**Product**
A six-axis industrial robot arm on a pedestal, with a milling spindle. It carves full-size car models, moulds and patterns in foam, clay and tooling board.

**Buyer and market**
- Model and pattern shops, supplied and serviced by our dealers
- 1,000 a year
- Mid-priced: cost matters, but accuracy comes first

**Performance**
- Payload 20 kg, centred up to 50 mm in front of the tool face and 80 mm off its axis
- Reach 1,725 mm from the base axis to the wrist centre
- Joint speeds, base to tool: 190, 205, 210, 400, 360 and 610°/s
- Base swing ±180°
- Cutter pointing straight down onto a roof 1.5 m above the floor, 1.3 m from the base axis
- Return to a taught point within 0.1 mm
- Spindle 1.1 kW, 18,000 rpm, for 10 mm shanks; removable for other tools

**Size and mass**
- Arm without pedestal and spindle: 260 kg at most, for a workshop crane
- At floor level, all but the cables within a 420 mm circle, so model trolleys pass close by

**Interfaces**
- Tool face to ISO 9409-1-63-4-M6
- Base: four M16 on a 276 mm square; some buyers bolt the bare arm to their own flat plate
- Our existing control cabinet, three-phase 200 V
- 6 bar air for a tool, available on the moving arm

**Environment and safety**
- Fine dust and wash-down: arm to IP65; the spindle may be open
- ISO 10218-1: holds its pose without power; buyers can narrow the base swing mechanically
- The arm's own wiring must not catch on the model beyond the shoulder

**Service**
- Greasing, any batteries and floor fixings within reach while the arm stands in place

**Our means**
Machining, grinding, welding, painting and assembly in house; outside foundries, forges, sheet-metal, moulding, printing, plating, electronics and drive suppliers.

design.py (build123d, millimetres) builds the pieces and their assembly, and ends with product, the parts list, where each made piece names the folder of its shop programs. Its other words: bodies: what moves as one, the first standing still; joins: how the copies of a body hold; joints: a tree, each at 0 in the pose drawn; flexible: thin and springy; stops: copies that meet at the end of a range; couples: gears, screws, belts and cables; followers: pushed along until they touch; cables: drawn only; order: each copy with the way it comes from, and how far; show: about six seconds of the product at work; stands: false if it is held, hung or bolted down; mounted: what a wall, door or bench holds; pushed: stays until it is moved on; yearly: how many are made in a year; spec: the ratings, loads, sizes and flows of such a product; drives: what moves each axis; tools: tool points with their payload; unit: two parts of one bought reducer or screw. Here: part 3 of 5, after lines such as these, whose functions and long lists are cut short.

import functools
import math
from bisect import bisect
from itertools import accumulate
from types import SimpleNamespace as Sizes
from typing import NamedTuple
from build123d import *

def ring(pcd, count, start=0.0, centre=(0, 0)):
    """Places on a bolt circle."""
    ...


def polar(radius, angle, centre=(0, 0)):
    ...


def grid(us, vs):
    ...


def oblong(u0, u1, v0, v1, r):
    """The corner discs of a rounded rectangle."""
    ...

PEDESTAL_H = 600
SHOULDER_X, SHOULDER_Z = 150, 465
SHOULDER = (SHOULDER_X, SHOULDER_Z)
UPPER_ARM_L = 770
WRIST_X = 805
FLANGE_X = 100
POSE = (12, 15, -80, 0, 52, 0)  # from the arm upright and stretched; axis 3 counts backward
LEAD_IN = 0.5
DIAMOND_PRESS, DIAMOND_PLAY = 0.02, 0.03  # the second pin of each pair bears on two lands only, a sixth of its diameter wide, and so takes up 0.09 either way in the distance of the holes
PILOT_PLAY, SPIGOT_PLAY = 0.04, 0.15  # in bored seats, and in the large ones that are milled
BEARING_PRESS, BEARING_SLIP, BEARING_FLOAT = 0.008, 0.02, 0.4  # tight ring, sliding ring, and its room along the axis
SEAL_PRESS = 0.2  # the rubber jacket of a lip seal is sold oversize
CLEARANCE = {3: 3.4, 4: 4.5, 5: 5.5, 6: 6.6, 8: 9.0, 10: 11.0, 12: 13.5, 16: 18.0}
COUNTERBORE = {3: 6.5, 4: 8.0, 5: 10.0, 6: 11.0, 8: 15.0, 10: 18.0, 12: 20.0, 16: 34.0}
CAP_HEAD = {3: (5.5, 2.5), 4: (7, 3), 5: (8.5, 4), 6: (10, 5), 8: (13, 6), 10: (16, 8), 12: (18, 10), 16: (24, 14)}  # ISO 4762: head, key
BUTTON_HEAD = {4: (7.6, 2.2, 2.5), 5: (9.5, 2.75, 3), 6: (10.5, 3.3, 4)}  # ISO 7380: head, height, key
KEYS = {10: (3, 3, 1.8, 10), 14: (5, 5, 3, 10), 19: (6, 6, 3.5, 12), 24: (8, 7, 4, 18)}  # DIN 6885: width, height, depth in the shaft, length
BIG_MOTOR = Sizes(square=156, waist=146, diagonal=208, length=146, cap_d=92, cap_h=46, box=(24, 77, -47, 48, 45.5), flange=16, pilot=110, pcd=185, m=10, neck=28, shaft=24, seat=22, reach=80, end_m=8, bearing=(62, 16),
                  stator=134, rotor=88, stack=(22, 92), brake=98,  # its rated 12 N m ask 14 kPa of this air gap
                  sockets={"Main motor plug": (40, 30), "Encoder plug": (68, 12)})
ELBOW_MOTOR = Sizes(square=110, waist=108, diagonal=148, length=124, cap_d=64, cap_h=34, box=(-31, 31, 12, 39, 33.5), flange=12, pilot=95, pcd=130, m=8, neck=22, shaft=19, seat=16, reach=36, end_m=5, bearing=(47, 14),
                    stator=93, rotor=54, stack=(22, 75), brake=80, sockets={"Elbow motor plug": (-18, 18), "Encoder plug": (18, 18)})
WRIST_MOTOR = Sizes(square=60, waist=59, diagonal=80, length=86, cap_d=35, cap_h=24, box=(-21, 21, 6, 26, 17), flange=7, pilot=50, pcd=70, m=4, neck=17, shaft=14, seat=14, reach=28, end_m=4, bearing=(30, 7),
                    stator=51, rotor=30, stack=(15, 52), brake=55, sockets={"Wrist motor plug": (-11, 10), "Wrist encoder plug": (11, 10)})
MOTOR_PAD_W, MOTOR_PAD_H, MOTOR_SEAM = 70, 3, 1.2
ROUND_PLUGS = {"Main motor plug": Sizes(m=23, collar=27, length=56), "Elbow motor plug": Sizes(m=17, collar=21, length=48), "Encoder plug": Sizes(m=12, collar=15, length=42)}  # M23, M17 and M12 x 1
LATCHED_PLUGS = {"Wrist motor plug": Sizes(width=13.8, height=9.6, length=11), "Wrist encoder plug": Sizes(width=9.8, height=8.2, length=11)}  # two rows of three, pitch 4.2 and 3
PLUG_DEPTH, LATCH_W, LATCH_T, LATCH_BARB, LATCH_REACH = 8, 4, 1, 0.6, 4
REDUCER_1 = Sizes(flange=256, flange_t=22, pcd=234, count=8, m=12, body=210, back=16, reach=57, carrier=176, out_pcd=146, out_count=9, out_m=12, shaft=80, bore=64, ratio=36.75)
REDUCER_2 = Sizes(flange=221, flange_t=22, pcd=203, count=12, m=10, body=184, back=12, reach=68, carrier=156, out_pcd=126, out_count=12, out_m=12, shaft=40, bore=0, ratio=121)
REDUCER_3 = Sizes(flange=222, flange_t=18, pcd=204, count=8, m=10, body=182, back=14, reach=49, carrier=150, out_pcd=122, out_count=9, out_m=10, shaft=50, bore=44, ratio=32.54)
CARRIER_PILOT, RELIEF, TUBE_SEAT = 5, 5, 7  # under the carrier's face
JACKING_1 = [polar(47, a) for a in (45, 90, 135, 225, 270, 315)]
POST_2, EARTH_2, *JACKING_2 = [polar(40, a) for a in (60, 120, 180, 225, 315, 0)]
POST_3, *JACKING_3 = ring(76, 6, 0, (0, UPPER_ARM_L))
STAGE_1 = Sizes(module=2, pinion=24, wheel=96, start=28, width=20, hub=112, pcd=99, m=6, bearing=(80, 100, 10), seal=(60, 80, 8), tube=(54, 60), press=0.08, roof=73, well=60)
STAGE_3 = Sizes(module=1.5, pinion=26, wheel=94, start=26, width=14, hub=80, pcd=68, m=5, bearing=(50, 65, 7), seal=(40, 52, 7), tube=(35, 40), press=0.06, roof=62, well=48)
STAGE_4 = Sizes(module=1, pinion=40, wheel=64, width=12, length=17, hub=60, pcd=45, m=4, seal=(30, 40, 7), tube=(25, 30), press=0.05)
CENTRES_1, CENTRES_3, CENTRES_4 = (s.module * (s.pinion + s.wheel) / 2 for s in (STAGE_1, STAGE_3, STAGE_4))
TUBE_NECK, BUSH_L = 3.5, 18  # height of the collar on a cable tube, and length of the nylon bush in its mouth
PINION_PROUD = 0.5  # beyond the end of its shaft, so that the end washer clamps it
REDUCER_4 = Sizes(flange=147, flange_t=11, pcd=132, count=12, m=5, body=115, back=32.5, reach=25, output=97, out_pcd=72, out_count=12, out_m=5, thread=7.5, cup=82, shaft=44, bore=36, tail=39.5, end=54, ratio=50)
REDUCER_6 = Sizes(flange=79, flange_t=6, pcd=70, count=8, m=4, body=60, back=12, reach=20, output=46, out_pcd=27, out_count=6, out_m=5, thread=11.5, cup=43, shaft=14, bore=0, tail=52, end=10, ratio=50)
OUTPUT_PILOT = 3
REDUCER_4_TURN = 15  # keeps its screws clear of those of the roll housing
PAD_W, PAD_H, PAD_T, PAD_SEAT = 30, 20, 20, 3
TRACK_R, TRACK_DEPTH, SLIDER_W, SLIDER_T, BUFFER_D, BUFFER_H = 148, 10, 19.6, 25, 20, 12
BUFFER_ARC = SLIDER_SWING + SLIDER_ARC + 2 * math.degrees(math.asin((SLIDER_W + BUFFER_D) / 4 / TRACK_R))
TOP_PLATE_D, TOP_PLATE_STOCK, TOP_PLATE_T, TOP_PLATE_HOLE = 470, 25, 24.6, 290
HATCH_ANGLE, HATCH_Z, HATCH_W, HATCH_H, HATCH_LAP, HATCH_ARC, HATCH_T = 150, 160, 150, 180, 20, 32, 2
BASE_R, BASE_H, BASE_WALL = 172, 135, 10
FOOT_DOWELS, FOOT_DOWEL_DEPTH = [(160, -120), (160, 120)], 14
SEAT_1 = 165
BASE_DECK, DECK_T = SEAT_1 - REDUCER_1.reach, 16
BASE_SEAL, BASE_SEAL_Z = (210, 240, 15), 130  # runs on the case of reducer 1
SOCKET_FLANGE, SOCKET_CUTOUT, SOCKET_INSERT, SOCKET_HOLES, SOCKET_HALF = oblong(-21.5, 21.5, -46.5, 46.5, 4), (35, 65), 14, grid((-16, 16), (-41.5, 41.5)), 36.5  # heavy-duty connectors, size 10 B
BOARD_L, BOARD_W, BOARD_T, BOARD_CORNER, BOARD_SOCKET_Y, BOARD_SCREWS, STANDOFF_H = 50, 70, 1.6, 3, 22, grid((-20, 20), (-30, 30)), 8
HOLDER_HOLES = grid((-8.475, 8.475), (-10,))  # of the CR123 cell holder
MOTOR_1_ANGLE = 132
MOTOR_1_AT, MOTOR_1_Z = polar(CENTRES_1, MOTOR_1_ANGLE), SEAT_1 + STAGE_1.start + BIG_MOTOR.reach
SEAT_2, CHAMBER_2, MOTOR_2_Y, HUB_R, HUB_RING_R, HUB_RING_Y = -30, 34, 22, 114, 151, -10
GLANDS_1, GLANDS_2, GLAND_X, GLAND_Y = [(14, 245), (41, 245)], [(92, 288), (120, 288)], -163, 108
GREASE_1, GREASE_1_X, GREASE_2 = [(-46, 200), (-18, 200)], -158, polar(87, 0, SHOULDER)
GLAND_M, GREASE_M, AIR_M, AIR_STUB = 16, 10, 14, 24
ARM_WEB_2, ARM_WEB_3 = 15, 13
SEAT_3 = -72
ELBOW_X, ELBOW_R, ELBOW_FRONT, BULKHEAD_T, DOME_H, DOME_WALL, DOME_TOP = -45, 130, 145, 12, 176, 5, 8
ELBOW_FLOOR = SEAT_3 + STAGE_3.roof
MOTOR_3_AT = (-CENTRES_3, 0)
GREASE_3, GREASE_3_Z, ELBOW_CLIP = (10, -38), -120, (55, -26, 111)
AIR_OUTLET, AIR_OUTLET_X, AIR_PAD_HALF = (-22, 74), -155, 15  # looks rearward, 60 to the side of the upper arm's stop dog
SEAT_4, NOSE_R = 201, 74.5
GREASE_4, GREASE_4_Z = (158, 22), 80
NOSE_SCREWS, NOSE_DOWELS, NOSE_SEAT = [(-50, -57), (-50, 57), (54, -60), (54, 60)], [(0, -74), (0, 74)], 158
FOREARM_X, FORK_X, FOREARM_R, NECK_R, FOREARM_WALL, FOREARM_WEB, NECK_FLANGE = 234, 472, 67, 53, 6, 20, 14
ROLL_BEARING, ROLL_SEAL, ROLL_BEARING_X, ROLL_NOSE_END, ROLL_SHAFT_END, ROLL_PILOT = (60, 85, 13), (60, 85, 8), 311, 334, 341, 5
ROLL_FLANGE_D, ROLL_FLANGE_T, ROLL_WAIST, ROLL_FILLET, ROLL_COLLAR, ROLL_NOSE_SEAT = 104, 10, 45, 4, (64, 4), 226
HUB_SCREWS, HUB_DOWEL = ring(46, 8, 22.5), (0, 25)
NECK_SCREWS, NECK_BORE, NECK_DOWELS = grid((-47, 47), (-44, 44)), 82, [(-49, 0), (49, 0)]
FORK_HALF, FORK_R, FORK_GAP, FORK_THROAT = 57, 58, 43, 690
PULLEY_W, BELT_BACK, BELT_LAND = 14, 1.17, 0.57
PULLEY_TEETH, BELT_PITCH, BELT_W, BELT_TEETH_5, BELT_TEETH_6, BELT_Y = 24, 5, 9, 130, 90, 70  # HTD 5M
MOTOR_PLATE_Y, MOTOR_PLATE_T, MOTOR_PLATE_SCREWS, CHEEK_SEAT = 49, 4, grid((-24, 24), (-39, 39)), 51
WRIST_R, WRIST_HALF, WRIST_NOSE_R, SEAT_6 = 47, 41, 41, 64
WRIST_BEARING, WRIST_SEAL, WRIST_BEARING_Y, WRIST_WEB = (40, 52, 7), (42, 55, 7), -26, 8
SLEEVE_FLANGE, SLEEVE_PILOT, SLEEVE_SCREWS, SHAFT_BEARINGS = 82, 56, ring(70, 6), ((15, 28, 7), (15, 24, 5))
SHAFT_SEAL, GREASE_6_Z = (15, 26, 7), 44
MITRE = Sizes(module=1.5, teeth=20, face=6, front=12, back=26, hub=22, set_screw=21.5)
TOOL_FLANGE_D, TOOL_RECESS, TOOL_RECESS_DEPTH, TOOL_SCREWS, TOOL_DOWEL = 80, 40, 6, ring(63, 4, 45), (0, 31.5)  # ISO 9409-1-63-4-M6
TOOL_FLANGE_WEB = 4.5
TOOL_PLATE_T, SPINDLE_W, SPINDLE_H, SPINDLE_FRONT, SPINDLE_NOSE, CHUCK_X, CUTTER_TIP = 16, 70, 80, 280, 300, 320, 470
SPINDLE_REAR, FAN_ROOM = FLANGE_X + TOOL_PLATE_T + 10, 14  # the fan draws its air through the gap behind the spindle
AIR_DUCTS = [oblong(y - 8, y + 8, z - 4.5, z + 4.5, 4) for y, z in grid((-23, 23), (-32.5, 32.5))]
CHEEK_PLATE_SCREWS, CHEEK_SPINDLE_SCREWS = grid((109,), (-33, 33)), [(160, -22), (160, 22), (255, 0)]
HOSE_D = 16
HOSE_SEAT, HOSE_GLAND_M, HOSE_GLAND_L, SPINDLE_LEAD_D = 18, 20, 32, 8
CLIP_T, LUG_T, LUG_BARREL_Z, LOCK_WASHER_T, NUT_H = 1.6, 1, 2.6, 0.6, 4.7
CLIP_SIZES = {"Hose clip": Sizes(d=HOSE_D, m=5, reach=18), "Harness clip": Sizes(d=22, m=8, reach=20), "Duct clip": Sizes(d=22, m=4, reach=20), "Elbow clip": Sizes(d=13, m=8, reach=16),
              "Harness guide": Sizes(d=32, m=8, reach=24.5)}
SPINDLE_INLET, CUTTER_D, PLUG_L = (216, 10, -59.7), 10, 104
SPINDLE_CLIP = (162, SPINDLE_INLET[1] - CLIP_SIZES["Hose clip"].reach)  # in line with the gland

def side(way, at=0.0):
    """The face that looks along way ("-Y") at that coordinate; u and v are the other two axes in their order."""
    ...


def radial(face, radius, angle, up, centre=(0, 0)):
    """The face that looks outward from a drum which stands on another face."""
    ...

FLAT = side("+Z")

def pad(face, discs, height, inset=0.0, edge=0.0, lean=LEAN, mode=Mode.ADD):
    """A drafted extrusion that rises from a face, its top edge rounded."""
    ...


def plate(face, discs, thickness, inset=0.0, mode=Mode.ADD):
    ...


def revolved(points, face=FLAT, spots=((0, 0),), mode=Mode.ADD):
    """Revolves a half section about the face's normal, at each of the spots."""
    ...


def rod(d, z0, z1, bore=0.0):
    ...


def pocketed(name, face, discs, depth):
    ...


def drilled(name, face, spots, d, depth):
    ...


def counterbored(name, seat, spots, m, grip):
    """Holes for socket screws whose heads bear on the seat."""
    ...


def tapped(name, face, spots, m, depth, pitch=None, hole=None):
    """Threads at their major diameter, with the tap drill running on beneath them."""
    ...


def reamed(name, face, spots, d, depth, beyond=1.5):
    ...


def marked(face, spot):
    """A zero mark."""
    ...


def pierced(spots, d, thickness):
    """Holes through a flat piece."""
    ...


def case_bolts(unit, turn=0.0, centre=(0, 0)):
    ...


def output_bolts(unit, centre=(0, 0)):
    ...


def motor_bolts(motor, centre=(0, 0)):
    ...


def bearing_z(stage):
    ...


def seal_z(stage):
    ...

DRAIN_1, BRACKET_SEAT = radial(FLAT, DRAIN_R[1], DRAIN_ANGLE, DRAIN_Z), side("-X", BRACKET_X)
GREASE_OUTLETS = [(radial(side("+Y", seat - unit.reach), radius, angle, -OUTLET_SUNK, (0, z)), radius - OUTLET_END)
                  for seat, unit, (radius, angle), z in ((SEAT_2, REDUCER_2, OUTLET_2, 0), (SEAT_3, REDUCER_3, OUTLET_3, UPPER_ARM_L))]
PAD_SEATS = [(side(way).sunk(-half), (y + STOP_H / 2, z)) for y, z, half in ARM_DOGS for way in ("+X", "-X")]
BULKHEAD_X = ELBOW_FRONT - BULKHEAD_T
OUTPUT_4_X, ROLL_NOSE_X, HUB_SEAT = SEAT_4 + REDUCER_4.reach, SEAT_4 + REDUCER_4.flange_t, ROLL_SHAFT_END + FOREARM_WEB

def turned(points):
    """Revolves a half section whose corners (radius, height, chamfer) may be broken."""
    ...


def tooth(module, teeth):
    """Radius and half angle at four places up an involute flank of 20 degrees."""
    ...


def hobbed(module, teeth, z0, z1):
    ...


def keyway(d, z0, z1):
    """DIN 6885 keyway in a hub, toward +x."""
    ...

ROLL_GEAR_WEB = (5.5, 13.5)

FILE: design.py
def make_roll_gear():
    s, bore, pilot, (z0, z1) = STAGE_4, REDUCER_4.bore / 2, REDUCER_4.end / 2, ROLL_GEAR_WEB
    tip = s.module * (s.wheel + 2) / 2
    with BuildPart() as gear:
        turned([(bore, z0), (pilot - 0.5, z0), (pilot - 0.5, 0), (tip, 0), (tip, s.width), (s.hub / 2, s.width), (s.hub / 2, s.length, LEAD_IN), (pilot, s.length, LEAD_IN), (pilot, z1), (bore, z1)])
        drilled("hub screws", side("+Z", z1), ring(s.pcd, 6), CLEARANCE[s.m], z1 - z0 + 1)
        hobbed(s.module, s.wheel, 0, s.width)
    return gear.part


SLEEVE_TIP, SLEEVE_LIP, PULLEY_Y = -WRIST_BEARING_Y, FORK_HALF - 2, BELT_Y - PULLEY_W / 2
SLEEVE_STEP = SLEEVE_TIP + WRIST_BEARING[2] + BEARING_FLOAT
SLEEVE_END, PULLEY_BEARING_Y = SLEEVE_LIP + SHAFT_SEAL[2], 48
SHAFT_LAND = SHAFT_SEAL[0] - PILOT_PLAY  # the bearing passes over the seal's land without touching it


def make_support_sleeve():
    (big, wide), (small, narrow) = (((d + BEARING_SLIP) / 2, width) for _, d, width in SHAFT_BEARINGS)
    journal, land, pilot, seal = (WRIST_BEARING[0] - BEARING_SLIP) / 2, WRIST_SEAL[0] / 2, SLEEVE_PILOT / 2, SHAFT_SEAL[1] / 2
    floor = PULLEY_BEARING_Y + narrow + BEARING_FLOAT
    with BuildPart() as sleeve:
        turned([(big, SLEEVE_TIP, LEAD_IN), (journal, SLEEVE_TIP, LEAD_IN), (journal, SLEEVE_STEP), (land, SLEEVE_STEP, 0.4), (land, FORK_GAP), (pilot, FORK_GAP, LEAD_IN), (pilot, CHEEK_SEAT),
                (SLEEVE_FLANGE / 2, CHEEK_SEAT), (SLEEVE_FLANGE / 2, FORK_HALF, LEAD_IN), (seal + 4, FORK_HALF), (seal + 4, SLEEVE_END, LEAD_IN), (seal, SLEEVE_END, LEAD_IN), (seal, SLEEVE_LIP),
                (small - 1.5, SLEEVE_LIP), (small - 1.5, floor), (small, floor), (small, PULLEY_BEARING_Y - 1), (small + 0.5, PULLEY_BEARING_Y - 2), (small + 0.5, SLEEVE_TIP + wide), (big, SLEEVE_TIP + wide)])
        drilled("flange screws", side("+Z", FORK_HALF), SLEEVE_SCREWS, CLEARANCE[5], FORK_HALF - CHEEK_SEAT + 1)
    return sleeve.part


def key_outline(d, middle):
    width, _, _, length = KEYS[d]
    return [(0, middle + way * (length - width) / 2, width / 2) for way in (-1, 1)]


MITRE_KEY_Z = (MITRE.front + MITRE.back) / 2


def make_bevel_shaft():
    gear, journal, pulley, end = REDUCER_6.end / 2, (SHAFT_BEARINGS[0][0] + BEARING_PRESS) / 2, WRIST_MOTOR.shaft / 2, PULLEY_Y + PULLEY_W
    collar = SLEEVE_TIP + SHAFT_BEARINGS[0][2]
    with BuildPart() as shaft:
        turned([(0, MITRE.front), (gear - 0.01, MITRE.front, LEAD_IN), (gear - 0.01, MITRE.back), (journal, MITRE.back, LEAD_IN), (journal, collar), (journal + 1, collar), (journal + 1, PULLEY_BEARING_Y),
                (journal, PULLEY_BEARING_Y), (journal, SLEEVE_LIP - 1), (SHAFT_LAND / 2, SLEEVE_LIP - 1), (SHAFT_LAND / 2, PULLEY_Y), (pulley - 0.01, PULLEY_Y), (pulley - 0.01, end, LEAD_IN), (0, end)])
        for r, middle in ((gear, MITRE_KEY_Z), (pulley, BELT_Y)):
            pocketed("key seat", side("+X", r), key_outline(2 * r, middle), KEYS[2 * r][2])
    return shaft.part


OUTPUT_6_X = SEAT_6 + REDUCER_6.reach


def make_tool_flange():
    front, r, pilot, rear = side("+Z", FLANGE_X), TOOL_FLANGE_D / 2, (REDUCER_6.output + PILOT_PLAY) / 2, OUTPUT_6_X - OUTPUT_PILOT
    with BuildPart() as flange:
        turned([(0, OUTPUT_6_X), (pilot, OUTPUT_6_X), (pilot, rear, LEAD_IN), (r, rear, 1), (r, FLANGE_X, 1), (TOOL_RECESS / 2, FLANGE_X, LEAD_IN), (TOOL_RECESS / 2, FLANGE_X - TOOL_RECESS_DEPTH), (0, FLANGE_X - TOOL_RECESS_DEPTH)])
        counterbored("output screws", side("+Z", OUTPUT_6_X + TOOL_FLANGE_WEB), output_bolts(REDUCER_6), REDUCER_6.out_m, TOOL_FLANGE_WEB)
        tapped("tool screws", front, TOOL_SCREWS, 6, 13)
        reamed("tool dowel", front, [TOOL_DOWEL], 6, 8)
        marked(side("+Y", r), (0, rear + 5))
    return flange.part


def make_centring_ring():
    r, height = (TOOL_RECESS - PILOT_PLAY) / 2, TOOL_RECESS_DEPTH + 3.8
    with BuildPart() as centring:
        turned([(15, 0), (r, 0, LEAD_IN), (r, height, LEAD_IN), (15, height)])
    return centring.part


def make_battery_board():
    with BuildPart() as board:
        with BuildSketch():
            RectangleRounded(BOARD_L, BOARD_W, BOARD_CORNER)
        extrude(amount=BOARD_T)
        pierced(BOARD_SCREWS + HOLDER_HOLES, 3.2, BOARD_T)
    return board.part


# ---- Bought units ----
def round_part(points):
    with BuildPart() as piece:
        revolved(points)
    return piece.part


def holes(spots, d, z0, z1):
    revolved(rod(d, z0, z1), FLAT, spots, Mode.SUBTRACT)


def fitted_key(d, middle):
    plate(side("+X", d / 2 - KEYS[d][2]), key_outline(d, middle), KEYS[d][1])


def motor_inside(m):
    """Bore of the frame, and the heights of stack, brake and rear bearing."""
    return m.stator, m.stack, (m.brake, m.length - m.bearing[1] - 4), m.length - m.bearing[1] - 2


def motor_sockets(m):
    """The face with the two sockets, power first."""
    return side("+Y", m.box[3]), {plug: (x, m.length + z) for plug, (x, z) in m.sockets.items()}


def make_motor_frame(m):
    bore, stack, brake, rear = motor_inside(m)
    with BuildPart() as frame:
        seam, corners_across = 0.6 * m.length + 6, m.pcd - 2 * m.m  # between the stator's shell and the brake's
        for z0, z1, across, corner in ((0, m.flange, m.square, m.diagonal), (m.flange, seam, m.waist, corners_across), (seam, seam + MOTOR_SEAM, m.waist - MOTOR_SEAM, corners_across - MOTOR_SEAM),
                                       (seam + MOTOR_SEAM, m.length, m.waist, corners_across)):
            with BuildSketch(Plane.XY.offset(z0)) as shape:
                Rectangle(across, across)
                Rectangle(corner, corner, 45, mode=Mode.INTERSECT)
                fillet(shape.vertices(), m.square / 30)
            extrude(amount=z1 - z0)
        revolved(rod(m.pilot, -3, 0))
        pierced(motor_bolts(m), CLEARANCE[m.m], m.flange)
        if m is BIG_MOTOR:  # a raised pad on each side; holes for lifting eyes and the heads of the tie bolts in the corners
            for angle in range(0, 360, 90):
                pad(radial(FLAT, m.waist / 2, angle, 0), oblong(-MOTOR_PAD_W / 2, MOTOR_PAD_W / 2, m.flange + 4, seam - 4, 4), MOTOR_PAD_H, edge=1.5)
                revolved(rod(m.m, -12, 1), radial(FLAT, corners_across / 2, angle + 45, m.length - 22), mode=Mode.SUBTRACT)
            for d, head in ((COUNTERBORE[6], CAP_HEAD[5][0]), (CAP_HEAD[5][1], 0)):
                revolved(rod(d, m.length - 3, m.length, head), FLAT, ring(corners_across - 18, 4, 45), Mode.SUBTRACT)
        for d, z0, z1 in ((bore, stack[0] - 4, brake[1]), (m.bearing[0], 2, m.length - 2), (m.neck + 0.4, -3, m.length)):
            holes([(0, 0)], d, z0, z1)
    return frame.part


def make_motor_stator(m):
    return round_part(rod(m.stator, *m.stack, m.rotor + 1))


def make_motor_rotor(m):
    with BuildPart() as rotor:
        revolved(rod(m.neck, m.seat - m.reach, m.length + 6))
        revolved(rod(m.rotor, *m.stack))
        if m is BIG_MOTOR:  # windows in the laminations keep its inertia low
            holes(ring(54, 6), 20, *m.stack)
        revolved(rod(0.7 * m.cap_d, m.length + 6, m.length + 8))  # code disc
        revolved(rod(m.shaft - 0.02, -m.reach, m.seat - m.reach))
        fitted_key(m.shaft, m.seat / 2 - m.reach)
        holes([(0, 0)], m.end_m, -m.reach, 2.8 * m.end_m - m.reach)
    return rotor.part


def make_motor_brake(m):
    bore, _, brake, _ = motor_inside(m)
    return round_part(rod(0.9 * bore, *brake, m.neck + 1))


def make_motor_bearing(m):
    return round_part(rod(m.bearing[0], 0, m.bearing[1], m.neck + 0.06))


def make_motor_encoder(m):
    face, sockets = motor_sockets(m)
    with BuildPart() as cap:
        revolved([(0, m.length), (0.4 * m.square, m.length), (0.4 * m.square, m.length + 1), (m.cap_d / 2, m.length + 1), (m.cap_d / 2, m.length + m.cap_h, m.cap_h / 10), (0, m.length + m.cap_h)])
        plate(side("+Z", m.length), oblong(*m.box[:4], 2), m.box[4])
        holes([(0, 0)], m.cap_d - 5, m.length, m.length + m.cap_h / 2)
        for name, (x, z) in sockets.items():
            if name in ROUND_PLUGS:
                revolved(rod(ROUND_PLUGS[name].m, -PLUG_DEPTH, 0), face, [(x, z)], Mode.SUBTRACT)
            else:  # a keyed well, and the catch for the plug's latch
                u, v = LATCHED_PLUGS[name].width / 2 - 0.45, LATCHED_PLUGS[name].height / 2 - 0.45
                plate(face.sunk(PLUG_DEPTH), oblong(x - u, x + u, z - v, z + v, 0.5), PLUG_DEPTH, mode=Mode.SUBTRACT)
                with BuildSketch(Plane.YZ.offset(x)):
                    with Locations((m.box[3], m.length + m.box[4])):
                        Polygon((-LATCH_REACH, 0), (0, 0), (1 - LATCH_REACH, LATCH_BARB), (-LATCH_REACH, LATCH_BARB), align=None)
                extrude(amount=LATCH_W / 2, both=True)
    return cap.part


def make_round_plug(size):
    r, collar = size.m / 2, size.collar / 2
    return round_part([(0, 2 - PLUG_DEPTH), (r, 2 - PLUG_DEPTH), (r, 0), (collar, 0), (collar, 0.35 * size.length), (r, 0.35 * size.length + 1), (r - 0.5, 0.7 * size.length), (0.65 * r, size.length), (0, size.length)])


def make_latched_plug(name):
    """Its latch springs over the catch on the motor's box, which lies toward -y."""
    size, roof = LATCHED_PLUGS[name], WRIST_MOTOR.box[4] - WRIST_MOTOR.sockets[name][1]
    body, arm, hook = oblong(-size.width / 2, size.width / 2, -size.height / 2, size.height / 2, 1), roof + LATCH_BARB + 0.1, -LATCH_REACH - 0.05
    with BuildPart() as plug:
        plate(FLAT, body, size.length)
        plate(side("+Z", 0.5 - PLUG_DEPTH), body, PLUG_DEPTH, 0.5)
        with BuildSketch(Plane.YZ):
            Polygon(*[(-y, z) for y, z in ((0, size.length), (arm + LATCH_T, size.length), (arm + LATCH_T, hook - 2), (arm, hook - 2), (roof + 0.05, hook - 0.5), (roof + 0.05, hook), (arm, hook),
                                           (arm, size.length - 2), (0, size.length - 2))], align=None)
        extrude(amount=LATCH_W / 2, both=True)
    return plug.part


def cycloid_levels(u):
    """Output face, underside and top of the discs, top of the carrier."""
    return -u.reach, 2 * u.out_m + 1 - u.reach, u.back - 20, u.back - 9


def crank_spots(u, start=0):
    return ring((u.shaft + u.carrier) / 2, 3, start)


def make_cycloid_case(u):
    z0, z1, z2, _ = cycloid_levels(u)
    r, seat, pins = u.body / 2, u.carrier / 2 + 8, u.carrier / 2 + 2
    with BuildPart() as case:
        revolved([(seat, z0 + 7), (r - 0.5, z0 + 7), (r, z0 + 8.5), (r, -u.flange_t), (u.flange / 2, -u.flange_t), (u.flange / 2, 0), (r, 0), (r, 5), (r - 2, 5), (r - 2, 8.4), (r, 8.4), (r, u.back - 1), (r - 1, u.back),
                  (seat, u.back), (seat, z2), (pins, z2), (pins, z1), (seat, z1)])
        holes(case_bolts(u), CLEARANCE[u.m], -u.flange_t, 0)
    return case.part


def make_cycloid_carrier(u):
    z0, z1, z2, z3 = cycloid_levels(u)
    with BuildPart() as carrier:
        revolved(rod(u.carrier, z0, z1, u.shaft + 1))
        revolved(rod(28, z1, z2), FLAT, crank_spots(u, 60))
        revolved(rod(u.carrier, z2, z3, u.shaft + 0.1))
        holes(crank_spots(u), 20, z2, z3)
        holes(output_bolts(u), u.out_m, z0, z1 - 1)
    return carrier.part


def make_cycloid_disc(u):
    _, z1, z2, _ = cycloid_levels(u)
    with BuildPart() as disc:
        revolved(rod(u.carrier + 3, 0.5, (z2 - z1) / 2 - 0.5, u.shaft + 4))
        holes(crank_spots(u), 20, 0, z2 - z1)
        holes(crank_spots(u, 60), 32, 0, z2 - z1)
    return disc.part


def make_cycloid_crank(u):
    _, z1, _, z3 = cycloid_levels(u)
    planet = (u.carrier - u.shaft) / 4 - 0.3
    return round_part([(0, z1), (10, z1), (10, z3 + 1), (planet, z3 + 1), (planet, u.back - 1), (0, u.back - 1)])


def make_cycloid_bearing(u):
    return round_part(rod(u.carrier + 16, 0, 11, u.carrier + 0.06))


def make_cycloid_input(u, stage=None):
    _, _, z2, z3 = cycloid_levels(u)
    with BuildPart() as shaft:
        if stage:
            revolved(rod(u.shaft + BEARING_PRESS, z2, seal_z(stage) - 1, u.bore))
            revolved(rod(u.shaft + 4, z3 + 0.1, z3 + 0.9, u.bore))  # the carrier locates it
            revolved(rod(stage.hub, u.back + 2, stage.start, u.bore))
            holes(ring(stage.pcd, 6), stage.m, u.back + 2, stage.start)
        else:
            end = MOTOR_2_Y - SEAT_2 - BIG_MOTOR.reach
            revolved(rod(u.shaft, end - PINION_PROUD, u.back, BIG_MOTOR.shaft))
            holes([(0, 0)], BIG_MOTOR.neck + 4, end + BIG_MOTOR.seat, u.back)
            keyway(BIG_MOTOR.shaft, end - PINION_PROUD, u.back)
    return shaft.part


def make_o_ring(u):
    with BuildPart() as seal:
        Torus(u.body / 2 - 0.75, 1.25)
    return seal.part


def make_wave_housing(u):
    r, out, floor = u.body / 2, u.output / 2, u.reach - 13
    with BuildPart() as housing:
        revolved([(u.shaft / 2 + 0.05, -u.back), (r - 0.8, -u.back), (r, 0.8 - u.back), (r, 0), (u.flange / 2, 0), (u.flange / 2, u.flange_t), (r, u.flange_t), (r, u.reach - 4.8), (r - 0.8, u.reach - 4),
                  (out + 0.4, u.reach - 4), (out + 0.4, u.reach - 5), (out + 4.5, u.reach - 5), (out + 4.5, floor - 0.1), (u.cup / 2 + 0.3, floor - 0.1), (u.cup / 2 + 0.3, 3 - u.back), (u.shaft / 2 + 0.05, 3 - u.back)])
        holes(case_bolts(u), CLEARANCE[u.m], 0, u.flange_t)
    return housing.part


def make_wave_output(u):
    with BuildPart() as output:
        revolved(rod(u.output, u.reach - 13, u.reach, u.shaft + 0.5 if u.bore else 0))
        revolved(rod(u.cup, 4 - u.back, u.reach - 13, u.cup - 1.6))  # flexspline
        holes(output_bolts(u), u.out_m, u.reach - u.thread, u.reach)
    return output.part


def make_wave_bearing(u):
    return round_part(rod(u.output + 9, u.reach - 13.1, u.reach - 5, u.output + 0.06))


def make_wave_input(u):
    with BuildPart() as shaft:
        revolved(rod(u.cup - 2, 4 - u.back, 11 - u.back, u.bore))  # wave generator
        if u.bore:
            revolved(rod(u.shaft, -u.tail, u.reach - 5, u.bore))
            revolved(rod(u.end - 0.02, -u.tail, -u.back - 0.4, u.bore))
            holes(ring(STAGE_4.pcd, 6), STAGE_4.m, -u.tail, 5 - u.tail)
        else:
            revolved(rod(u.shaft, PULLEY_W - u.tail, 4 - u.back))
            revolved(rod(u.end - 0.02, -u.tail, PULLEY_W - u.tail))
            fitted_key(u.end, PULLEY_W / 2 - u.tail)
    return shaft.part


def make_bearing_ring(size, outer):
    """One ring of a shielded ball bearing; balls and shields go with the outer one."""
    bore, d, width = size
    land, shield = bore / 2 + 0.16 * (d - bore), d / 2 - 0.16 * (d - bore)
    if not outer:
        return round_part(rod(2 * land, 0, width, bore))
    return round_part([(d / 2, 0), (d / 2, width), (shield, width), (shield, width - 0.3), (land + 0.05, width - 0.3), (land + 0.05, 0.3), (shield, 0.3), (shield, 0)])


def make_thin_ring(size, outer):
    """One ring of an open thin section bearing, with the balls' groove."""
    bore, d, width = size
    pitch, ball = (bore + d) / 2, (d - bore) / 4
    small, large = (pitch + 0.6 * ball, d) if outer else (bore, pitch - 0.6 * ball)
    with BuildPart() as race:
        with BuildSketch(Plane.XZ):
            with Locations(((small + large) / 4, width / 2)):
                Rectangle((large - small) / 2, width)
            chamfer(vertices(), 0.04 * width)
            with Locations((pitch / 2, width / 2)):
                Circle(0.52 * ball, mode=Mode.SUBTRACT)
        revolve(axis=Axis.Z)
    return race.part


def make_thin_balls(size, count):
    bore, d, width = size
    pitch, ball = (bore + d) / 2, (d - bore) / 4
    with BuildPart() as balls:
        revolved(rod(pitch + 0.35 * ball, width / 2 - 0.2 * ball, width / 2 + 0.6 * ball, pitch - 0.35 * ball))  # the cage
        with Locations((0, 0, width / 2)):
            with PolarLocations(pitch / 2, count):
                Sphere(ball / 2)
    return balls.part


def make_lip_seal(size):
    r, outer, width = size[0] / 2, (size[1] + SEAL_PRESS) / 2, size[2]
    return round_part([(r + 1, 0), (outer, 0), (outer, width), (outer - 1.5, width), (outer - 1.5, 1.5), (r + 2.2, 1.5), (r + 2, width - 1), (r + 0.6, width - 1), (r - 0.15, width - max(2, width / 4))])


PULLEY_R = PULLEY_TEETH * BELT_PITCH / (2 * math.pi)
GROOVE_R = PULLEY_R - BELT_LAND - 0.6
GROOVES = ring(2 * GROOVE_R, PULLEY_TEETH, 180 / PULLEY_TEETH)


def make_pulley():
    with BuildPart() as pulley:
        Cylinder(PULLEY_R - BELT_LAND, PULLEY_W)
        holes(GROOVES, 3.2, -PULLEY_W / 2, PULLEY_W / 2)
        for z in (-PULLEY_W / 2, PULLEY_W / 2 - 2):
            revolved(rod(2 * PULLEY_R + 4, z, z + 2))
        Hole(WRIST_MOTOR.shaft / 2)
        keyway(WRIST_MOTOR.shaft, -PULLEY_W / 2, PULLEY_W / 2)
        revolved(rod(4, 0, PULLEY_R), side("+Y"), mode=Mode.SUBTRACT)
    return pulley.part


def make_belt(teeth):
    run = (teeth - PULLEY_TEETH) // 2
    centres = run * BELT_PITCH
    loop = [(0, 0, PULLEY_R), (centres, 0, PULLEY_R)]
    with BuildPart() as belt:
        plate(side("+Z", -BELT_W / 2), loop, BELT_W, -BELT_BACK)
        plate(side("+Z", -BELT_W / 2), loop, BELT_W, BELT_LAND, Mode.SUBTRACT)
        revolved(rod(2.9, -BELT_W / 2, BELT_W / 2), FLAT, [(x + centres * (x > 0), y) for x, y in GROOVES] + grid([(k + 0.5) * BELT_PITCH for k in range(run)], (-GROOVE_R, GROOVE_R)))
    return belt.part


def make_mitre_gear():
    """The cone's apex is the origin."""
    pitch = MITRE.module * MITRE.teeth / 2
    cone, lean = pitch * math.sqrt(2), math.sqrt(0.5)
    toe, root = 1 - MITRE.face / cone, 1.2 * MITRE.module * lean
    half = [polar(r, a) for r, a in tooth(MITRE.module, MITRE.teeth * math.sqrt(2))]
    half[0] = (half[0][0] - 0.5, half[0][1])
    heel = [Vector(pitch + (x - cone) * lean, y, pitch - (x - cone) * lean) for x, y in [(x, -y) for x, y in half] + half[::-1]]
    with BuildPart() as gear:
        revolved([(0, MITRE.front - 0.5), ((MITRE.front - 0.5) * (pitch - root) / (pitch + root), MITRE.front - 0.5), (1.02 * (pitch - root), 1.02 * (pitch + root)), (MITRE.hub / 2, 18), (MITRE.hub / 2, MITRE.back - 1),
                  (9, MITRE.back - 1), (9, MITRE.back), (0, MITRE.back)])
        one = Solid.make_loft([Wire.make_polygon([p * k for p in heel]) for k in (toe, 1)], ruled=True)
        with PolarLocations(0, MITRE.teeth):
            add(one)
        holes([(0, 0)], REDUCER_6.end, 0, MITRE.back)
        keyway(REDUCER_6.end, 0, MITRE.back)
        revolved(rod(4, 0, MITRE.hub), side("+Y"), [(0, MITRE.set_screw)], Mode.SUBTRACT)
    return gear.part


def make_key(d):
    with BuildPart() as key:
        fitted_key(d, 0)
    return key.part


def hexagon(across, z0, z1, mode=Mode.ADD):
    extrude(Face(Wire.make_polygon([(*spot, z0) for spot in ring(across / math.cos(math.pi / 6), 6)])), z1 - z0, dir=(0, 0, 1), mode=mode)


def make_cap_screw(m, length):
    head, key = CAP_HEAD[m]
    with BuildPart() as screw:
        revolved([(0, -length), (m / 2, -length), (m / 2, 0), (head / 2, 0), (head / 2, m), (0, m)])
        hexagon(key, 0.45 * m, m, Mode.SUBTRACT)
    return screw.part


def make_button_screw(m, length):
    head, height, key = BUTTON_HEAD[m]
    with BuildPart() as screw:
        revolved([(0, -length), (m / 2, -length), (m / 2, 0), (head / 2, 0), (head / 2, 0.2 * height), (0.4 * head, 0.7 * height), (0.25 * head, height), (0, height)])
        hexagon(key, 0.4 * height, height, Mode.SUBTRACT)
    return screw.part


def make_set_screw(m, length):
    with BuildPart() as screw:
        revolved(rod(m, -length, 0))
        hexagon(m / 2, -length / 3, 0, Mode.SUBTRACT)
    return screw.part


def make_nut_m5():
    with BuildPart() as nut:
        hexagon(8, 0, NUT_H)
        Hole(2.5)
    return nut.part


def make_ring_lug(m):
    with BuildPart() as lug:
        plate(FLAT, [(0, 0, m / 2 + 3), (m + 5, 0, 2)], LUG_T)
        revolved(rod(5, m + 3, m + 10, 3), side("+X"), [(0, LUG_BARREL_Z)])
        pierced([(0, 0)], m + 0.4, LUG_T)
    return lug.part


def make_lead_grommet():
    r = (CLEARANCE[10] + SEAL_PRESS) / 2
    return round_part([(1.25, -13), (r - 0.5, -13), (r, -12), (r, 0), (r + 1, 0), (r + 1, 1.5), (1.25, 1.5)])


def make_cable_bush(stage):
    bore, r, flange = stage.tube[0] / 2 - 1.5, (stage.tube[0] + 0.08) / 2, stage.tube[1] / 2 - 0.5
    return round_part([(bore, -BUSH_L, 0.7), (r, -BUSH_L, 0.7), (r, 0), (flange, 0), (flange, 1.5, 0.7), (bore, 1.5, 2.5)])


def make_dowel(d, length):
    return round_part([(0, 0), (d / 2 - 0.4, 0), (d / 2, 1), (d / 2, length - 1), (d / 2 - 0.4, length), (0, length)])


def make_diamond_pin(d, shank, length):
    """A round shank to press in, and a head whose two lands look along y."""
    tight, r, land = (d + DIAMOND_PRESS) / 2, (d - DIAMOND_PLAY) / 2, d / 12
    with BuildPart() as pin:
        revolved([(0, 0), (d / 2 - 0.4, 0), (tight, 1), (tight, shank), (r, shank), (r, length - 1.5), (r - 0.5, length), (0, length)])
        with BuildSketch(Plane.XY.offset(shank)):
            Circle(d)
            Polygon((0.4 * d, 0), (land, r), (-land, r), (-0.4 * d, 0), (-land, -r), (land, -r), align=None, mode=Mode.SUBTRACT)
        extrude(amount=length, mode=Mode.SUBTRACT)
    return pin.part


def make_washer(bore, d, thickness):
    return round_part(rod(d, 0, thickness, bore))


def make_standoff():
    with BuildPart() as post:
        hexagon(5.5, 0, STANDOFF_H)
        revolved(rod(3, -6, 0))
        holes([(0, 0)], 3, 2, STANDOFF_H)
    return post.part


def make_stop_bumper():
    with BuildPart() as bumper:
        plate(FLAT, oblong(-PAD_H / 2, PAD_H / 2, -PAD_W / 2, PAD_W / 2, 2), PAD_T)
        holes([(0, 0)], COUNTERBORE[5], PAD_SEAT, PAD_T)
        pierced([(0, 0)], CLEARANCE[5], PAD_SEAT)
    return bumper.part


def make_track_buffer():
    return round_part(rod(BUFFER_D, 0, BUFFER_H))


def fitting(m, across, crown, bore, length=7):
    """A threaded stub under a hexagon, with a turned crown."""
    with BuildPart() as body:
        hexagon(across, 0, 4)
        revolved([(0, -length), (m / 2, -length), (m / 2, 4), *crown, (0, crown[-1][1])])
        if bore:
            Hole(bore / 2)
    return body.part


def make_cable_gland():
    return fitting(GLAND_M, 20, [(10, 5), (10, 22, 3.5)], 10.2)


def make_hose_gland():
    """Its inner seal grips the lead, and its cap nut the hose."""
    with BuildPart() as gland:
        add(fitting(HOSE_GLAND_M, 27, [(11, 4.5), (11, 12), (13, 13), (13, HOSE_GLAND_L, 3)], SPINDLE_LEAD_D, 9))
        holes([(0, 0)], HOSE_D, HOSE_GLAND_L - HOSE_SEAT, HOSE_GLAND_L)
    return gland.part


def make_grease_nipple():
    return fitting(GREASE_M, 11, [(2.4, 6), (2.4, 7.5), (3.25, 9), (2, 11)], 0)


def make_air_fitting():
    return fitting(AIR_M, 17, [(6.5, 4.5), (6.5, 8), (4.5, 8), (4.5, 10), (6, 10), (6, 12)], 6.2, AIR_STUB)


def make_drain_plug(m, length, collar):
    with BuildPart() as plug:
        revolved([(0, -length), (m / 2, -length), (m / 2, 0), (collar / 2, 0), (collar / 2, 3), (0, 3)])
        hexagon(m / 2, -2, 3, Mode.SUBTRACT)
    return plug.part


def clip_eye(size):
    return size.reach, size.d / 2 + CLIP_T + 0.1


def make_p_clip(size):
    with BuildPart() as clip:
        plate(FLAT, oblong(-7, size.reach, -7, 7, 2), CLIP_T)
        revolved(rod(size.d + 2 * CLIP_T, -7.5, 7.5, size.d), side("+Y"), [clip_eye(size)])
        pierced([(0, 0)], CLEARANCE[size.m], CLIP_T)
    return clip.part


def make_base_socket():
    with BuildPart() as housing:
        plate(FLAT, SOCKET_FLANGE, 4)
        plate(FLAT, oblong(-21, 21, -SOCKET_HALF, SOCKET_HALF, 6), 28)
        plate(side("+Z", -SOCKET_INSERT), oblong(-16.5, 16.5, 7 - SOCKET_HALF, SOCKET_HALF - 7, 3), SOCKET_INSERT)  # the frame with three contact modules
        for way in (-1, 1):  # the locking levers
            plate(side("+X", -26), [(way * 14, 16, 5), (way * 26, 38, 5)], 52)
        plate(side("+Z", 28), oblong(-21.5, 21.5, -SOCKET_HALF, SOCKET_HALF, 4), 20, mode=Mode.SUBTRACT)
        pierced(SOCKET_HOLES, CLEARANCE[4], 4)
    return housing.part


def make_base_plug():
    with BuildPart() as hood:
        plate(side("+Z", 28), oblong(-21.5, 21.5, -SOCKET_HALF, SOCKET_HALF, 6), 18)
        pad(side("+Z", 46), oblong(-21, 21, 1 - SOCKET_HALF, SOCKET_HALF - 1, 9), 38, edge=4, lean=0.06)
        hexagon(30, 84, 91)
        revolved([(0, 91), (14, 91), (14, PLUG_L, 4), (0, PLUG_L)])
    return hood.part


SPINDLE_BELLY, SPINDLE_BOX = side("-Z", -SPINDLE_H / 2), side("-X", SPINDLE_INLET[0])


def make_spindle_body():
    rear, case = side("+X", SPINDLE_REAR), oblong(-SPINDLE_W / 2, SPINDLE_W / 2, -SPINDLE_H / 2, SPINDLE_H / 2, 7)
    with BuildPart() as body:
        plate(rear, case, SPINDLE_FRONT - SPINDLE_REAR)
        plate(rear, case, FAN_ROOM, 2.5, Mode.SUBTRACT)
        for duct in AIR_DUCTS:
            plate(rear, duct, SPINDLE_FRONT - SPINDLE_REAR, mode=Mode.SUBTRACT)
        revolved([(0, SPINDLE_FRONT), (31, SPINDLE_FRONT), (28, SPINDLE_NOSE, 3), (0, SPINDLE_NOSE)], side("+X"))
        pad(SPINDLE_BELLY, oblong(SPINDLE_INLET[0], SPINDLE_INLET[0] + 48, -27, 27, 3), 36, edge=2, lean=0)  # terminal box
        revolved(rod(HOSE_GLAND_M, -12, 0), SPINDLE_BOX, [SPINDLE_INLET[1:]], Mode.SUBTRACT)
        revolved(rod(5, -11, 0), SPINDLE_BELLY, [SPINDLE_CLIP], Mode.SUBTRACT)
        revolved(rod(25.1, SPINDLE_REAR, SPINDLE_NOSE), side("+X"), mode=Mode.SUBTRACT)
        revolved(rod(41, SPINDLE_REAR + 39.9, SPINDLE_FRONT - 29.9), side("+X"), mode=Mode.SUBTRACT)
        for z in range(-32, 33, 8):  # the fan's grille
            plate(rear, oblong(1 - SPINDLE_W / 2, SPINDLE_W / 2 - 1, z - 1, z + 1, 0.5), 1.5)
        for way in ("+Y", "-Y"):
            revolved(rod(6, SPINDLE_W / 2 - 12, SPINDLE_W / 2), side(way), CHEEK_SPINDLE_SCREWS, Mode.SUBTRACT)
    return body.part


def make_spindle_rotor():
    with BuildPart() as rotor:
        revolved(rod(25, SPINDLE_REAR + 3, CHUCK_X))
        with Locations((0, 0, SPINDLE_REAR + FAN_ROOM / 2)):
            with PolarLocations(20, 7):
                Box(20, 10, 1.2, rotation=(35, 0, 0))  # fan blades
        revolved(rod(40, SPINDLE_REAR + 40, SPINDLE_FRONT - 30))
        revolved([(0, CHUCK_X + 7), (17, CHUCK_X + 7), (17, CHUCK_X + 17), (0, CHUCK_X + 17)])  # ER20 nut
        for z0, z1 in ((CHUCK_X - 12, CHUCK_X + 7), (CHUCK_X + 17, CHUCK_X + 26)):  # flats for the two spanners
            hexagon(27, z0, z1)
        holes([(0, 0)], CUTTER_D - 0.02, CHUCK_X - 10, CHUCK_X + 26)
    return rotor.part


def make_cutter():
    return round_part([(0, CHUCK_X - 10), (CUTTER_D / 2, CHUCK_X - 10), (CUTTER_D / 2, CUTTER_TIP - 60), (2, CUTTER_TIP, 1.8), (0, CUTTER_TIP)])


# ---- The links' frames in the working pose ----
WORLD = Location()
BASE = Pos(0, 0, PEDESTAL_H)
TURRET = BASE * Rot(Z=POSE[0])
ARM = TURRET * Pos(SHOULDER_X, 0, SHOULDER_Z) * Rot(Y=POSE[1])
ELBOW = ARM * Pos(0, 0, UPPER_ARM_L) * Rot(Y=-90 - POSE[2])
FOREARM = ELBOW * Rot(X=POSE[3])
WRIST = FOREARM * Pos(WRIST_X, 0, 0) * Rot(Y=POSE[4])
TOOL = WRIST * Rot(X=POSE[5])
FRAMES = {"base": BASE, "turret": TURRET, "upper arm": ARM, "elbow": ELBOW, "forearm": FOREARM, "wrist": WRIST, "tool": TOOL}


def at(frame, *point):
    return (frame * Pos(*point)).position


def along(frame, *way):
    return at(frame, *(way or (0, 0, 1))) - frame.position


def listed(vector):
    return [round(v, 5) for v in vector]


# ---- Fitting, step by step: each copy gets its place, its body and its turn in the order ----
PLACES, BODIES, JOINS, BENCHES = {}, {"base": []}, [], [[]]


def copy_of(piece, body, place):
    PLACES.setdefault(piece, []).append(place)
    name = f"{piece}-{len(PLACES[piece])}"
    BODIES.setdefault(body, []).append(name)
    return name


def put(names, way, travel):
    BENCHES[-1].append({"put": names, "from": listed(way), "travel": travel} if BENCHES[-1] else {"put": names})


def fit(piece, body, place, way=(0, 0, 1), travel=60, **joined):
    """One copy that comes in along its own axis; joined is press=, weld=, glue= or snap= and the other copy."""
    name = copy_of(piece, body, place)
    put([name], along(place, *way), travel)
    JOINS.extend([name, other, how] for how, other in joined.items())
    return name


def fit_all(piece, body, frame, face, spots, travel=50, singly=False, **joined):
    """Screws, pins or fittings that stand on one face."""
    names = [copy_of(piece, body, frame * face.place(spot)) for spot in spots]
    for step in [[name] for name in names] if singly else [names]:
        put(step, along(frame, *face.out), travel)
    JOINS.extend([name, other, how] for how, other in joined.items() for name in names)
    return names


def fit_pins(size, body, frame, face, spots, into):
    """A dowel, and a diamond pin that is pressed in with its lands square to the line between the two."""
    fit_all(f"Dowel {size}", body, frame, face, spots[:1], press=into)
    dowel, pin = map(face.point, spots)
    fit(f"Diamond pin {size}", body, frame * Plane(pin, x_dir=pin - dowel, z_dir=face.out).location, travel=50, press=into)


def aside():
    BENCHES.append([])


def bring(group, way, travel):
    steps = BENCHES.pop()
    first = not BENCHES[-1]
    BENCHES[-1] += [{"group": group, "steps": steps}, {"put": ["@" + group]} if first else {"put": ["@" + group], "from": listed(way), "travel": travel}]


DOWN = (0, 0, -1)
SOCKET_ENDS, DRIVE_PAIRS = {}, {}


def fit_motor(axis, kind, m, body, seat, turn, key_turn, gear=None, gear_place=None):
    """The motor on the bench, with its plugs and its pinion; gives the place of its rotor."""
    place, rotor, spins = seat * Rot(Z=turn), seat * Rot(Z=key_turn), f"motor {axis}"
    parts = {part: copy_of(f"{kind} {part}", body, place) for part in ("frame", "stator", "brake", "encoder")}
    bearings = [copy_of(f"{kind} bearing", body, place * Pos(0, 0, z)) for z in (2, motor_inside(m)[3])]
    DRIVE_PAIRS[axis] = [parts["stator"], copy_of(f"{kind} rotor", spins, rotor)]
    put([*parts.values(), *bearings, DRIVE_PAIRS[axis][1]], along(seat), m.reach + 20)
    face, sockets = motor_sockets(m)
    for plug, spot in sockets.items():
        fit(plug, body, place * face.place(spot), travel=12, **({"snap": parts["encoder"]} if plug in LATCHED_PLUGS else {}))
    SOCKET_ENDS[axis] = [place * face.place(spot, (ROUND_PLUGS | LATCHED_PLUGS)[plug].length) for plug, spot in sockets.items()]
    if gear:
        end, (thickness, length) = rotor * Pos(0, 0, -m.reach), {8: (3, 16), 5: (1.5, 10), 4: (1.25, 10)}[m.end_m]
        fit(gear, spins, gear_place or end, DOWN)
        fit_all(f"End washer M{m.end_m}", spins, end, side("-Z", -PINION_PROUD), [(0, 0)])
        fit_all(f"Screw M{m.end_m}x{length}", spins, end, side("-Z", -PINION_PROUD - thickness), [(0, 0)])
    return rotor

def fit_cycloid(axis, u, case_body, case, carrier_body, carrier):
    """A hollow unit comes with its input shaft; the input gear of a solid one goes on the motor."""
    name, (_, z1, z2, _) = f"Reducer {axis}", cycloid_levels(u)
    put([copy_of(f"{name} case", case_body, case), copy_of(f"{name} O-ring", case_body, case * Pos(0, 0, 6.7)),
         *[copy_of(f"{name} main bearing", case_body, case * Pos(0, 0, z)) for z in (z1 - 11, z2)],
         copy_of(f"{name} carrier", carrier_body, carrier),
         *[copy_of(f"{name} disc", carrier_body, carrier * Pos(0, 0, z)) for z in (z1, (z1 + z2) / 2)],
         *[copy_of(f"{name} crankshaft", carrier_body, carrier * Pos(*spot)) for spot in crank_spots(u)],
         *([copy_of(f"{name} input", f"input {axis}", case)] if u.bore else [])], along(case, *DOWN), 90)


def fit_wave(axis, body, place, output_body, output, input_place, way):
    name = f"Reducer {axis}"
    put([copy_of(f"{name} housing", body, place), copy_of(f"{name} roller bearing", body, place), copy_of(f"{name} flexspline", output_body, output),
         copy_of(f"{name} wave generator", f"input {axis}", input_place)], along(place, *way), 70)


def fit_bearing(name, place, way, housing_body, shaft_body, housing=None, shaft=None, balls=True):
    """A bearing pressed into its housing or onto its shaft."""
    outer, inner = copy_of(f"{name} outer ring", housing_body, place), copy_of(f"{name} inner ring", shaft_body, place)
    put([outer, inner, *([copy_of(f"{name} balls", housing_body, place)] if balls else [])], along(place, *way), 70)
    JOINS.append([outer, housing, "press"] if housing else [inner, shaft, "press"])


def fit_hollow_drive(axis, u, stage, housing, body, case, carrier_body, carrier, gear_screw, case_screw):
    """The seal, and the reducer with its centre gear and the gear's floating bearing, into the housing that carries the motor."""
    fit(f"Lip seal {axis}", body, case * side("-Z", seal_z(stage) + stage.seal[2]).place(), travel=110, press=housing)
    aside()
    fit_cycloid(axis, u, body, case, carrier_body, carrier)
    fit(f"Centre gear {axis}", f"input {axis}", case * Pos(0, 0, stage.start))
    fit_all(gear_screw, f"input {axis}", case, side("+Z", stage.start + stage.width - stage.m - 1), ring(stage.pcd, 6))
    fit_bearing(f"Gear bearing {axis}", case * Pos(0, 0, bearing_z(stage)), (0, 0, 1), body, f"input {axis}", shaft=f"Reducer {axis} input-1")
    bring(f"reducer {axis}", along(case, *DOWN), 100)
    fit_all(case_screw, body, case, side("-Z", -u.flange_t), case_bolts(u))


def fit_opposite_ports(body, height, spot):
    """A nipple under a gear chamber and a plug on top of it."""
    for piece, way in (("Grease nipple", "-Z"), ("Drain plug", "+Z")):
        fit_all(piece, body, FRAMES[body], side(way).sunk(-height), [spot])


def fit_clips(piece, body, face, spot, turns, spacer, screw):
    """Clips under one screw, on a spacer if they stand off; gives their eyes, with y along what they hold."""
    size, frame = CLIP_SIZES[piece], FRAMES[body]
    places, (x, z) = [frame * face.place(spot, spacer + k * CLIP_T) * Rot(Z=turn) for k, turn in enumerate(turns)], clip_eye(size)
    if spacer:
        fit(f"Spacer M{size.m}x{spacer}", body, frame * face.place(spot), travel=120)
    for k, place in enumerate(places):
        fit(piece, body, place, (0.2 * k, 0, 1), 120)
    fit(f"Screw M{size.m}x{screw}", body, places[-1] * Pos(0, 0, CLIP_T), travel=120)
    return [place * Pos(x, 0, z) for place in places]


def fit_hose_clip(body, face, spot, turn):
    """Gives the hose's place and way through the clip."""
    eye, = fit_clips("Hose clip", body, face, spot, [turn], 10, 20)
    return [body, listed(eye.position), listed(along(eye, 0, 1, 0))]


def fit_earth(body, face, spot, turn):
    """An earth wire's lug on a screw of its own, over a bare spot face; gives the lug's place."""
    lug = FRAMES[body] * face.place(spot, 5) * Rot(Z=turn)
    for piece, place in (("Spacer M8x5", FRAMES[body] * face.place(spot)), ("Ring lug M8", lug), ("Screw M8x16", lug * Pos(0, 0, LUG_T))):
        fit(piece, body, place, travel=120)
    return lug


def fit_hub(piece, body, place, way, d, z):
    """A keyed pulley or gear, with its set screw."""
    fit(piece, body, place, way)
    fit_all("Set screw M4x6", body, place, side("+Y", d / 2 - 0.01 + 6), [(0, z)], 20)


# Pedestal
COLUMN = WORLD * Rot(Z=HATCH_ANGLE)
fit("Pedestal column", "base", COLUMN)
fit("Pedestal foot", "base", WORLD, DOWN, weld="Pedestal column-1")
fit("Pedestal plate", "base", BASE * Pos(0, 0, -TOP_PLATE_T), weld="Pedestal column-1")
fit_pins("10x30", "base", BASE, side("+Z", -FOOT_DOWEL_DEPTH), FOOT_DOWELS, "Pedestal plate-1")

# The arm is built on an open stand, and goes onto the pedestal only when its harness is in and its floor is shut. Axis 1: upside down on the turret
aside()
fit("Turret", "turret", TURRET)
fit_hollow_drive(1, REDUCER_1, STAGE_1, "Turret-1", "turret", TURRET * Pos(0, 0, SEAT_1) * Rot(Z=MOTOR_1_ANGLE), "base", BASE * Pos(0, 0, SEAT_1), "Screw M6x20", "Screw M12x40")
aside()
fit("Base", "base", BASE)
fit("Cable tube 1", "base", BASE * Pos(0, 0, BASE_DECK - TUBE_SEAT), press="Base-1")
fit("Cable bush 1", "base", BASE * Pos(0, 0, SEAT_1 + STAGE_1.roof), press="Cable tube 1-1")
fit("Base seal", "base", BASE * side("-Z", BASE_SEAL_Z).place(), DOWN, press="Base-1")
fit("Base drain plug", "base", BASE * DRAIN_1.place())
fit_all("Track buffer", "base", BASE, side("+Z", BASE_H - TRACK_DEPTH), [polar(TRACK_R, way * BUFFER_ARC) for way in (-1, 1)], glue="Base-1")
fit("Stop slider", "stop slider", BASE * Pos(0, 0, BASE_H - TRACK_DEPTH))
bring("base with its tube", Vector(DOWN), 160)
under_deck = side("-Z", BASE_DECK - DECK_T)
fit_all("Screw M12x35", "base", BASE, under_deck, output_bolts(REDUCER_1), 140)
fit_all("Set screw M8x8", "base", BASE, under_deck, JACKING_1, 120)
seat = TURRET * side("+Z", MOTOR_1_Z).place(MOTOR_1_AT)
aside()
fit_motor(1, "Main motor", BIG_MOTOR, "turret", seat, 90, MOTOR_1_ANGLE + 180 / STAGE_1.pinion, "Pinion 1")
bring("motor 1", along(seat), 110)
fit_all("Screw M10x30", "turret", seat, side("+Z", BIG_MOTOR.flange), motor_bolts(BIG_MOTOR), singly=True)
fit_all("Cable gland", "turret", TURRET, side("-X", GLAND_X), GLANDS_1)
fit_all("Cable gland", "turret", TURRET, side("+Y", GLAND_Y), GLANDS_2)
for piece, spot in zip(("Grease nipple", "Drain plug"), GREASE_1):
    fit_all(piece, "turret", TURRET, side("-X", GREASE_1_X), [spot])
fit_all("Grease nipple", "turret", TURRET, side("+Y", MOTOR_2_Y), [GREASE_2])

# Axis 2
case = TURRET * side("+Y", SEAT_2).place(SHOULDER)
fit_cycloid(2, REDUCER_2, "turret", case, "upper arm", ARM * side("+Y", SEAT_2).place())
fit_all("Screw M10x40", "turret", case, side("-Z", -REDUCER_2.flange_t), case_bolts(REDUCER_2))
seat = TURRET * side("+Y", MOTOR_2_Y).place(SHOULDER)
aside()
fit_motor(2, "Main motor", BIG_MOTOR, "turret", seat, 0, 0, "Reducer 2 input", case)
bring("motor 2", along(seat), 110)
fit_all("Screw M10x30", "turret", seat, side("+Z", BIG_MOTOR.flange), motor_bolts(BIG_MOTOR), singly=True)
aside()
fit("Upper arm", "upper arm", ARM)
fit("Cable tube 3", "upper arm", ARM * side("+Y", SEAT_3 - REDUCER_3.reach - TUBE_SEAT).place((0, UPPER_ARM_L)), press="Upper arm-1")
fit("Cable bush", "upper arm", ARM * side("+Y", ELBOW_FLOOR).place((0, UPPER_ARM_L)), press="Cable tube 3-1")
for face, spot in PAD_SEATS:
    fit_all("Stop bumper", "upper arm", ARM, face, [spot])
    fit_all("Button screw M5x10", "upper arm", ARM, face.sunk(-PAD_SEAT), [spot])
for face, _ in GREASE_OUTLETS:
    fit("Taper plug", "upper arm", ARM * face.place(up=-3))
bring("upper arm", along(ARM, 0, -1, 0), 200)
web_2 = side("-Y", SEAT_2 - REDUCER_2.reach - ARM_WEB_2)
fit_all("Washer M12", "upper arm", ARM, web_2, output_bolts(REDUCER_2), 130)
fit_all("Screw M12x35", "upper arm", ARM, web_2.sunk(-2.5), output_bolts(REDUCER_2), 130)
fit_all("Set screw M8x8", "upper arm", ARM, web_2.sunk(-2), JACKING_2, 120)

# Axes 3 and 4: the elbow on the bench
aside()
fit("Elbow housing", "elbow", ELBOW)
fit_hollow_drive(3, REDUCER_3, STAGE_3, "Elbow housing-1", "elbow", ELBOW * side("+Y", SEAT_3).place() * Rot(Z=180), "upper arm", ARM * side("+Y", SEAT_3).place((0, UPPER_ARM_L)), "Screw M5x16", "Screw M10x35")
fit_all("Air fitting", "elbow", ELBOW, side("-X", AIR_OUTLET_X), [AIR_OUTLET])
fit_all("Grease nipple", "elbow", ELBOW, side("-Z", GREASE_3_Z), [GREASE_3])
fit("Lip seal 4", "elbow", ELBOW * side("+X", ELBOW_FRONT - STAGE_4.seal[2]).place(), press="Elbow housing-1")
seat = ELBOW * side("-X", BULKHEAD_X).place((CENTRES_4, 0))
aside()
fit_motor(4, "Wrist motor", WRIST_MOTOR, "elbow", seat, 180, 180 / STAGE_4.pinion, "Pinion 4")
bring("motor 4", along(seat), 330)
fit_all("Screw M4x16", "elbow", seat, side("+Z", WRIST_MOTOR.flange), motor_bolts(WRIST_MOTOR))
seat = ELBOW * side("+Y", ELBOW_FLOOR).place(MOTOR_3_AT)
aside()
fit_motor(3, "Elbow motor", ELBOW_MOTOR, "elbow", seat, -90, 180 / STAGE_3.pinion, "Pinion 3")
bring("motor 3", along(seat), 70)
fit_all("Screw M8x30", "elbow", seat, side("+Z", ELBOW_MOTOR.flange), motor_bolts(ELBOW_MOTOR))
fit_pins("6x16", "elbow", ELBOW, side("+X", ELBOW_FRONT - 8), NOSE_DOWELS, "Elbow housing-1")
fit("Roll housing", "elbow", ELBOW, (1, 0, 0))
fit_all("Screw M8x25", "elbow", ELBOW, side("+X", NOSE_SEAT), NOSE_SCREWS, 80)
fit_opposite_ports("elbow", GREASE_4_Z, GREASE_4)
unit = ELBOW * side("+X", SEAT_4).place()
aside()
fit_wave(4, "elbow", unit * Rot(Z=REDUCER_4_TURN), "forearm", FOREARM * side("+X", SEAT_4).place(), unit, (0, 0, 1))
gear = unit * Pos(0, 0, -REDUCER_4.tail - ROLL_GEAR_WEB[1])
fit("Roll gear", "input 4", gear, DOWN)
fit_all("Screw M4x12", "input 4", gear, side("-Z", ROLL_GEAR_WEB[0]), ring(STAGE_4.pcd, 6))
bring("reducer 4", along(unit), 70)
ROLL_AXIS = FOREARM * side("+X").place()
aside()
fit("Roll shaft", "forearm", ROLL_AXIS)
fit("Cable tube 4", "forearm", FOREARM * side("-X", OUTPUT_4_X).place(), press="Roll shaft-1")
fit("Cable bush 4", "forearm", FOREARM * side("-X", BULKHEAD_X + 1).place(), press="Cable tube 4-1")
fit_all("Dowel 4x12", "forearm", ROLL_AXIS, side("+Z", ROLL_SHAFT_END - 7), [HUB_DOWEL], press="Roll shaft-1")
bring("roll shaft", along(unit), 110)
for u, v in output_bolts(REDUCER_4):  # in from the side, behind the shaft's collar
    screw = copy_of("Screw M5x16", "forearm", ROLL_AXIS * Pos(u, v, OUTPUT_4_X + ROLL_FLANGE_T))
    BENCHES[-1].append({"put": [screw], "path": [listed(along(ROLL_AXIS, 0, 0, 20)), listed(along(ROLL_AXIS, u, v, 0) * 2.5)]})
fit("Roll nose", "elbow", ELBOW, (1, 0, 0), 140)
fit_bearing("Roll bearing", ROLL_AXIS * Pos(0, 0, ROLL_BEARING_X), (0, 0, 1), "elbow", "forearm", shaft="Roll shaft-1")  # packed with grease; its outer ring floats, and centres the nose before the screws are tightened
fit_all("Washer M5", "elbow", ELBOW, side("+X", ROLL_NOSE_SEAT), case_bolts(REDUCER_4, REDUCER_4_TURN))
fit_all("Screw M5x35", "elbow", ELBOW, side("+X", ROLL_NOSE_SEAT + 1), case_bolts(REDUCER_4, REDUCER_4_TURN))
fit("Roll seal", "elbow", ELBOW * side("+X", ROLL_NOSE_END - ROLL_SEAL[2]).place(), press="Roll nose-1")
aside()
fit("Forearm", "forearm", FOREARM)
fit("Cable bush 4", "forearm", ROLL_AXIS * Pos(0, 0, HUB_SEAT), travel=140, press="Forearm-1")
fit_pins("6x16", "forearm", FOREARM, side("+X", FORK_X - 8), NECK_DOWELS, "Forearm-1")
bring("forearm", along(unit), 120)
fit_all("Washer M8", "forearm", ROLL_AXIS, side("+Z", HUB_SEAT), HUB_SCREWS, 120)
fit_all("Screw M8x35", "forearm", ROLL_AXIS, side("+Z", HUB_SEAT + 1.6), HUB_SCREWS, 160)  # 18 kN each against 7.5 kN of load: 130 MPa under the washers
bring("elbow", along(ELBOW, 0, 1, 0), 140)
web_3 = side("-Y", SEAT_3 - REDUCER_3.reach - ARM_WEB_3)
fit_all("Washer M10", "upper arm", ARM, web_3, output_bolts(REDUCER_3, (0, UPPER_ARM_L)), 140)
fit_all("Screw M10x30", "upper arm", ARM, web_3.sunk(-2), output_bolts(REDUCER_3, (0, UPPER_ARM_L)), 140)
fit_all("Set screw M8x8", "upper arm", ARM, web_3.sunk(-2), JACKING_3, 120)
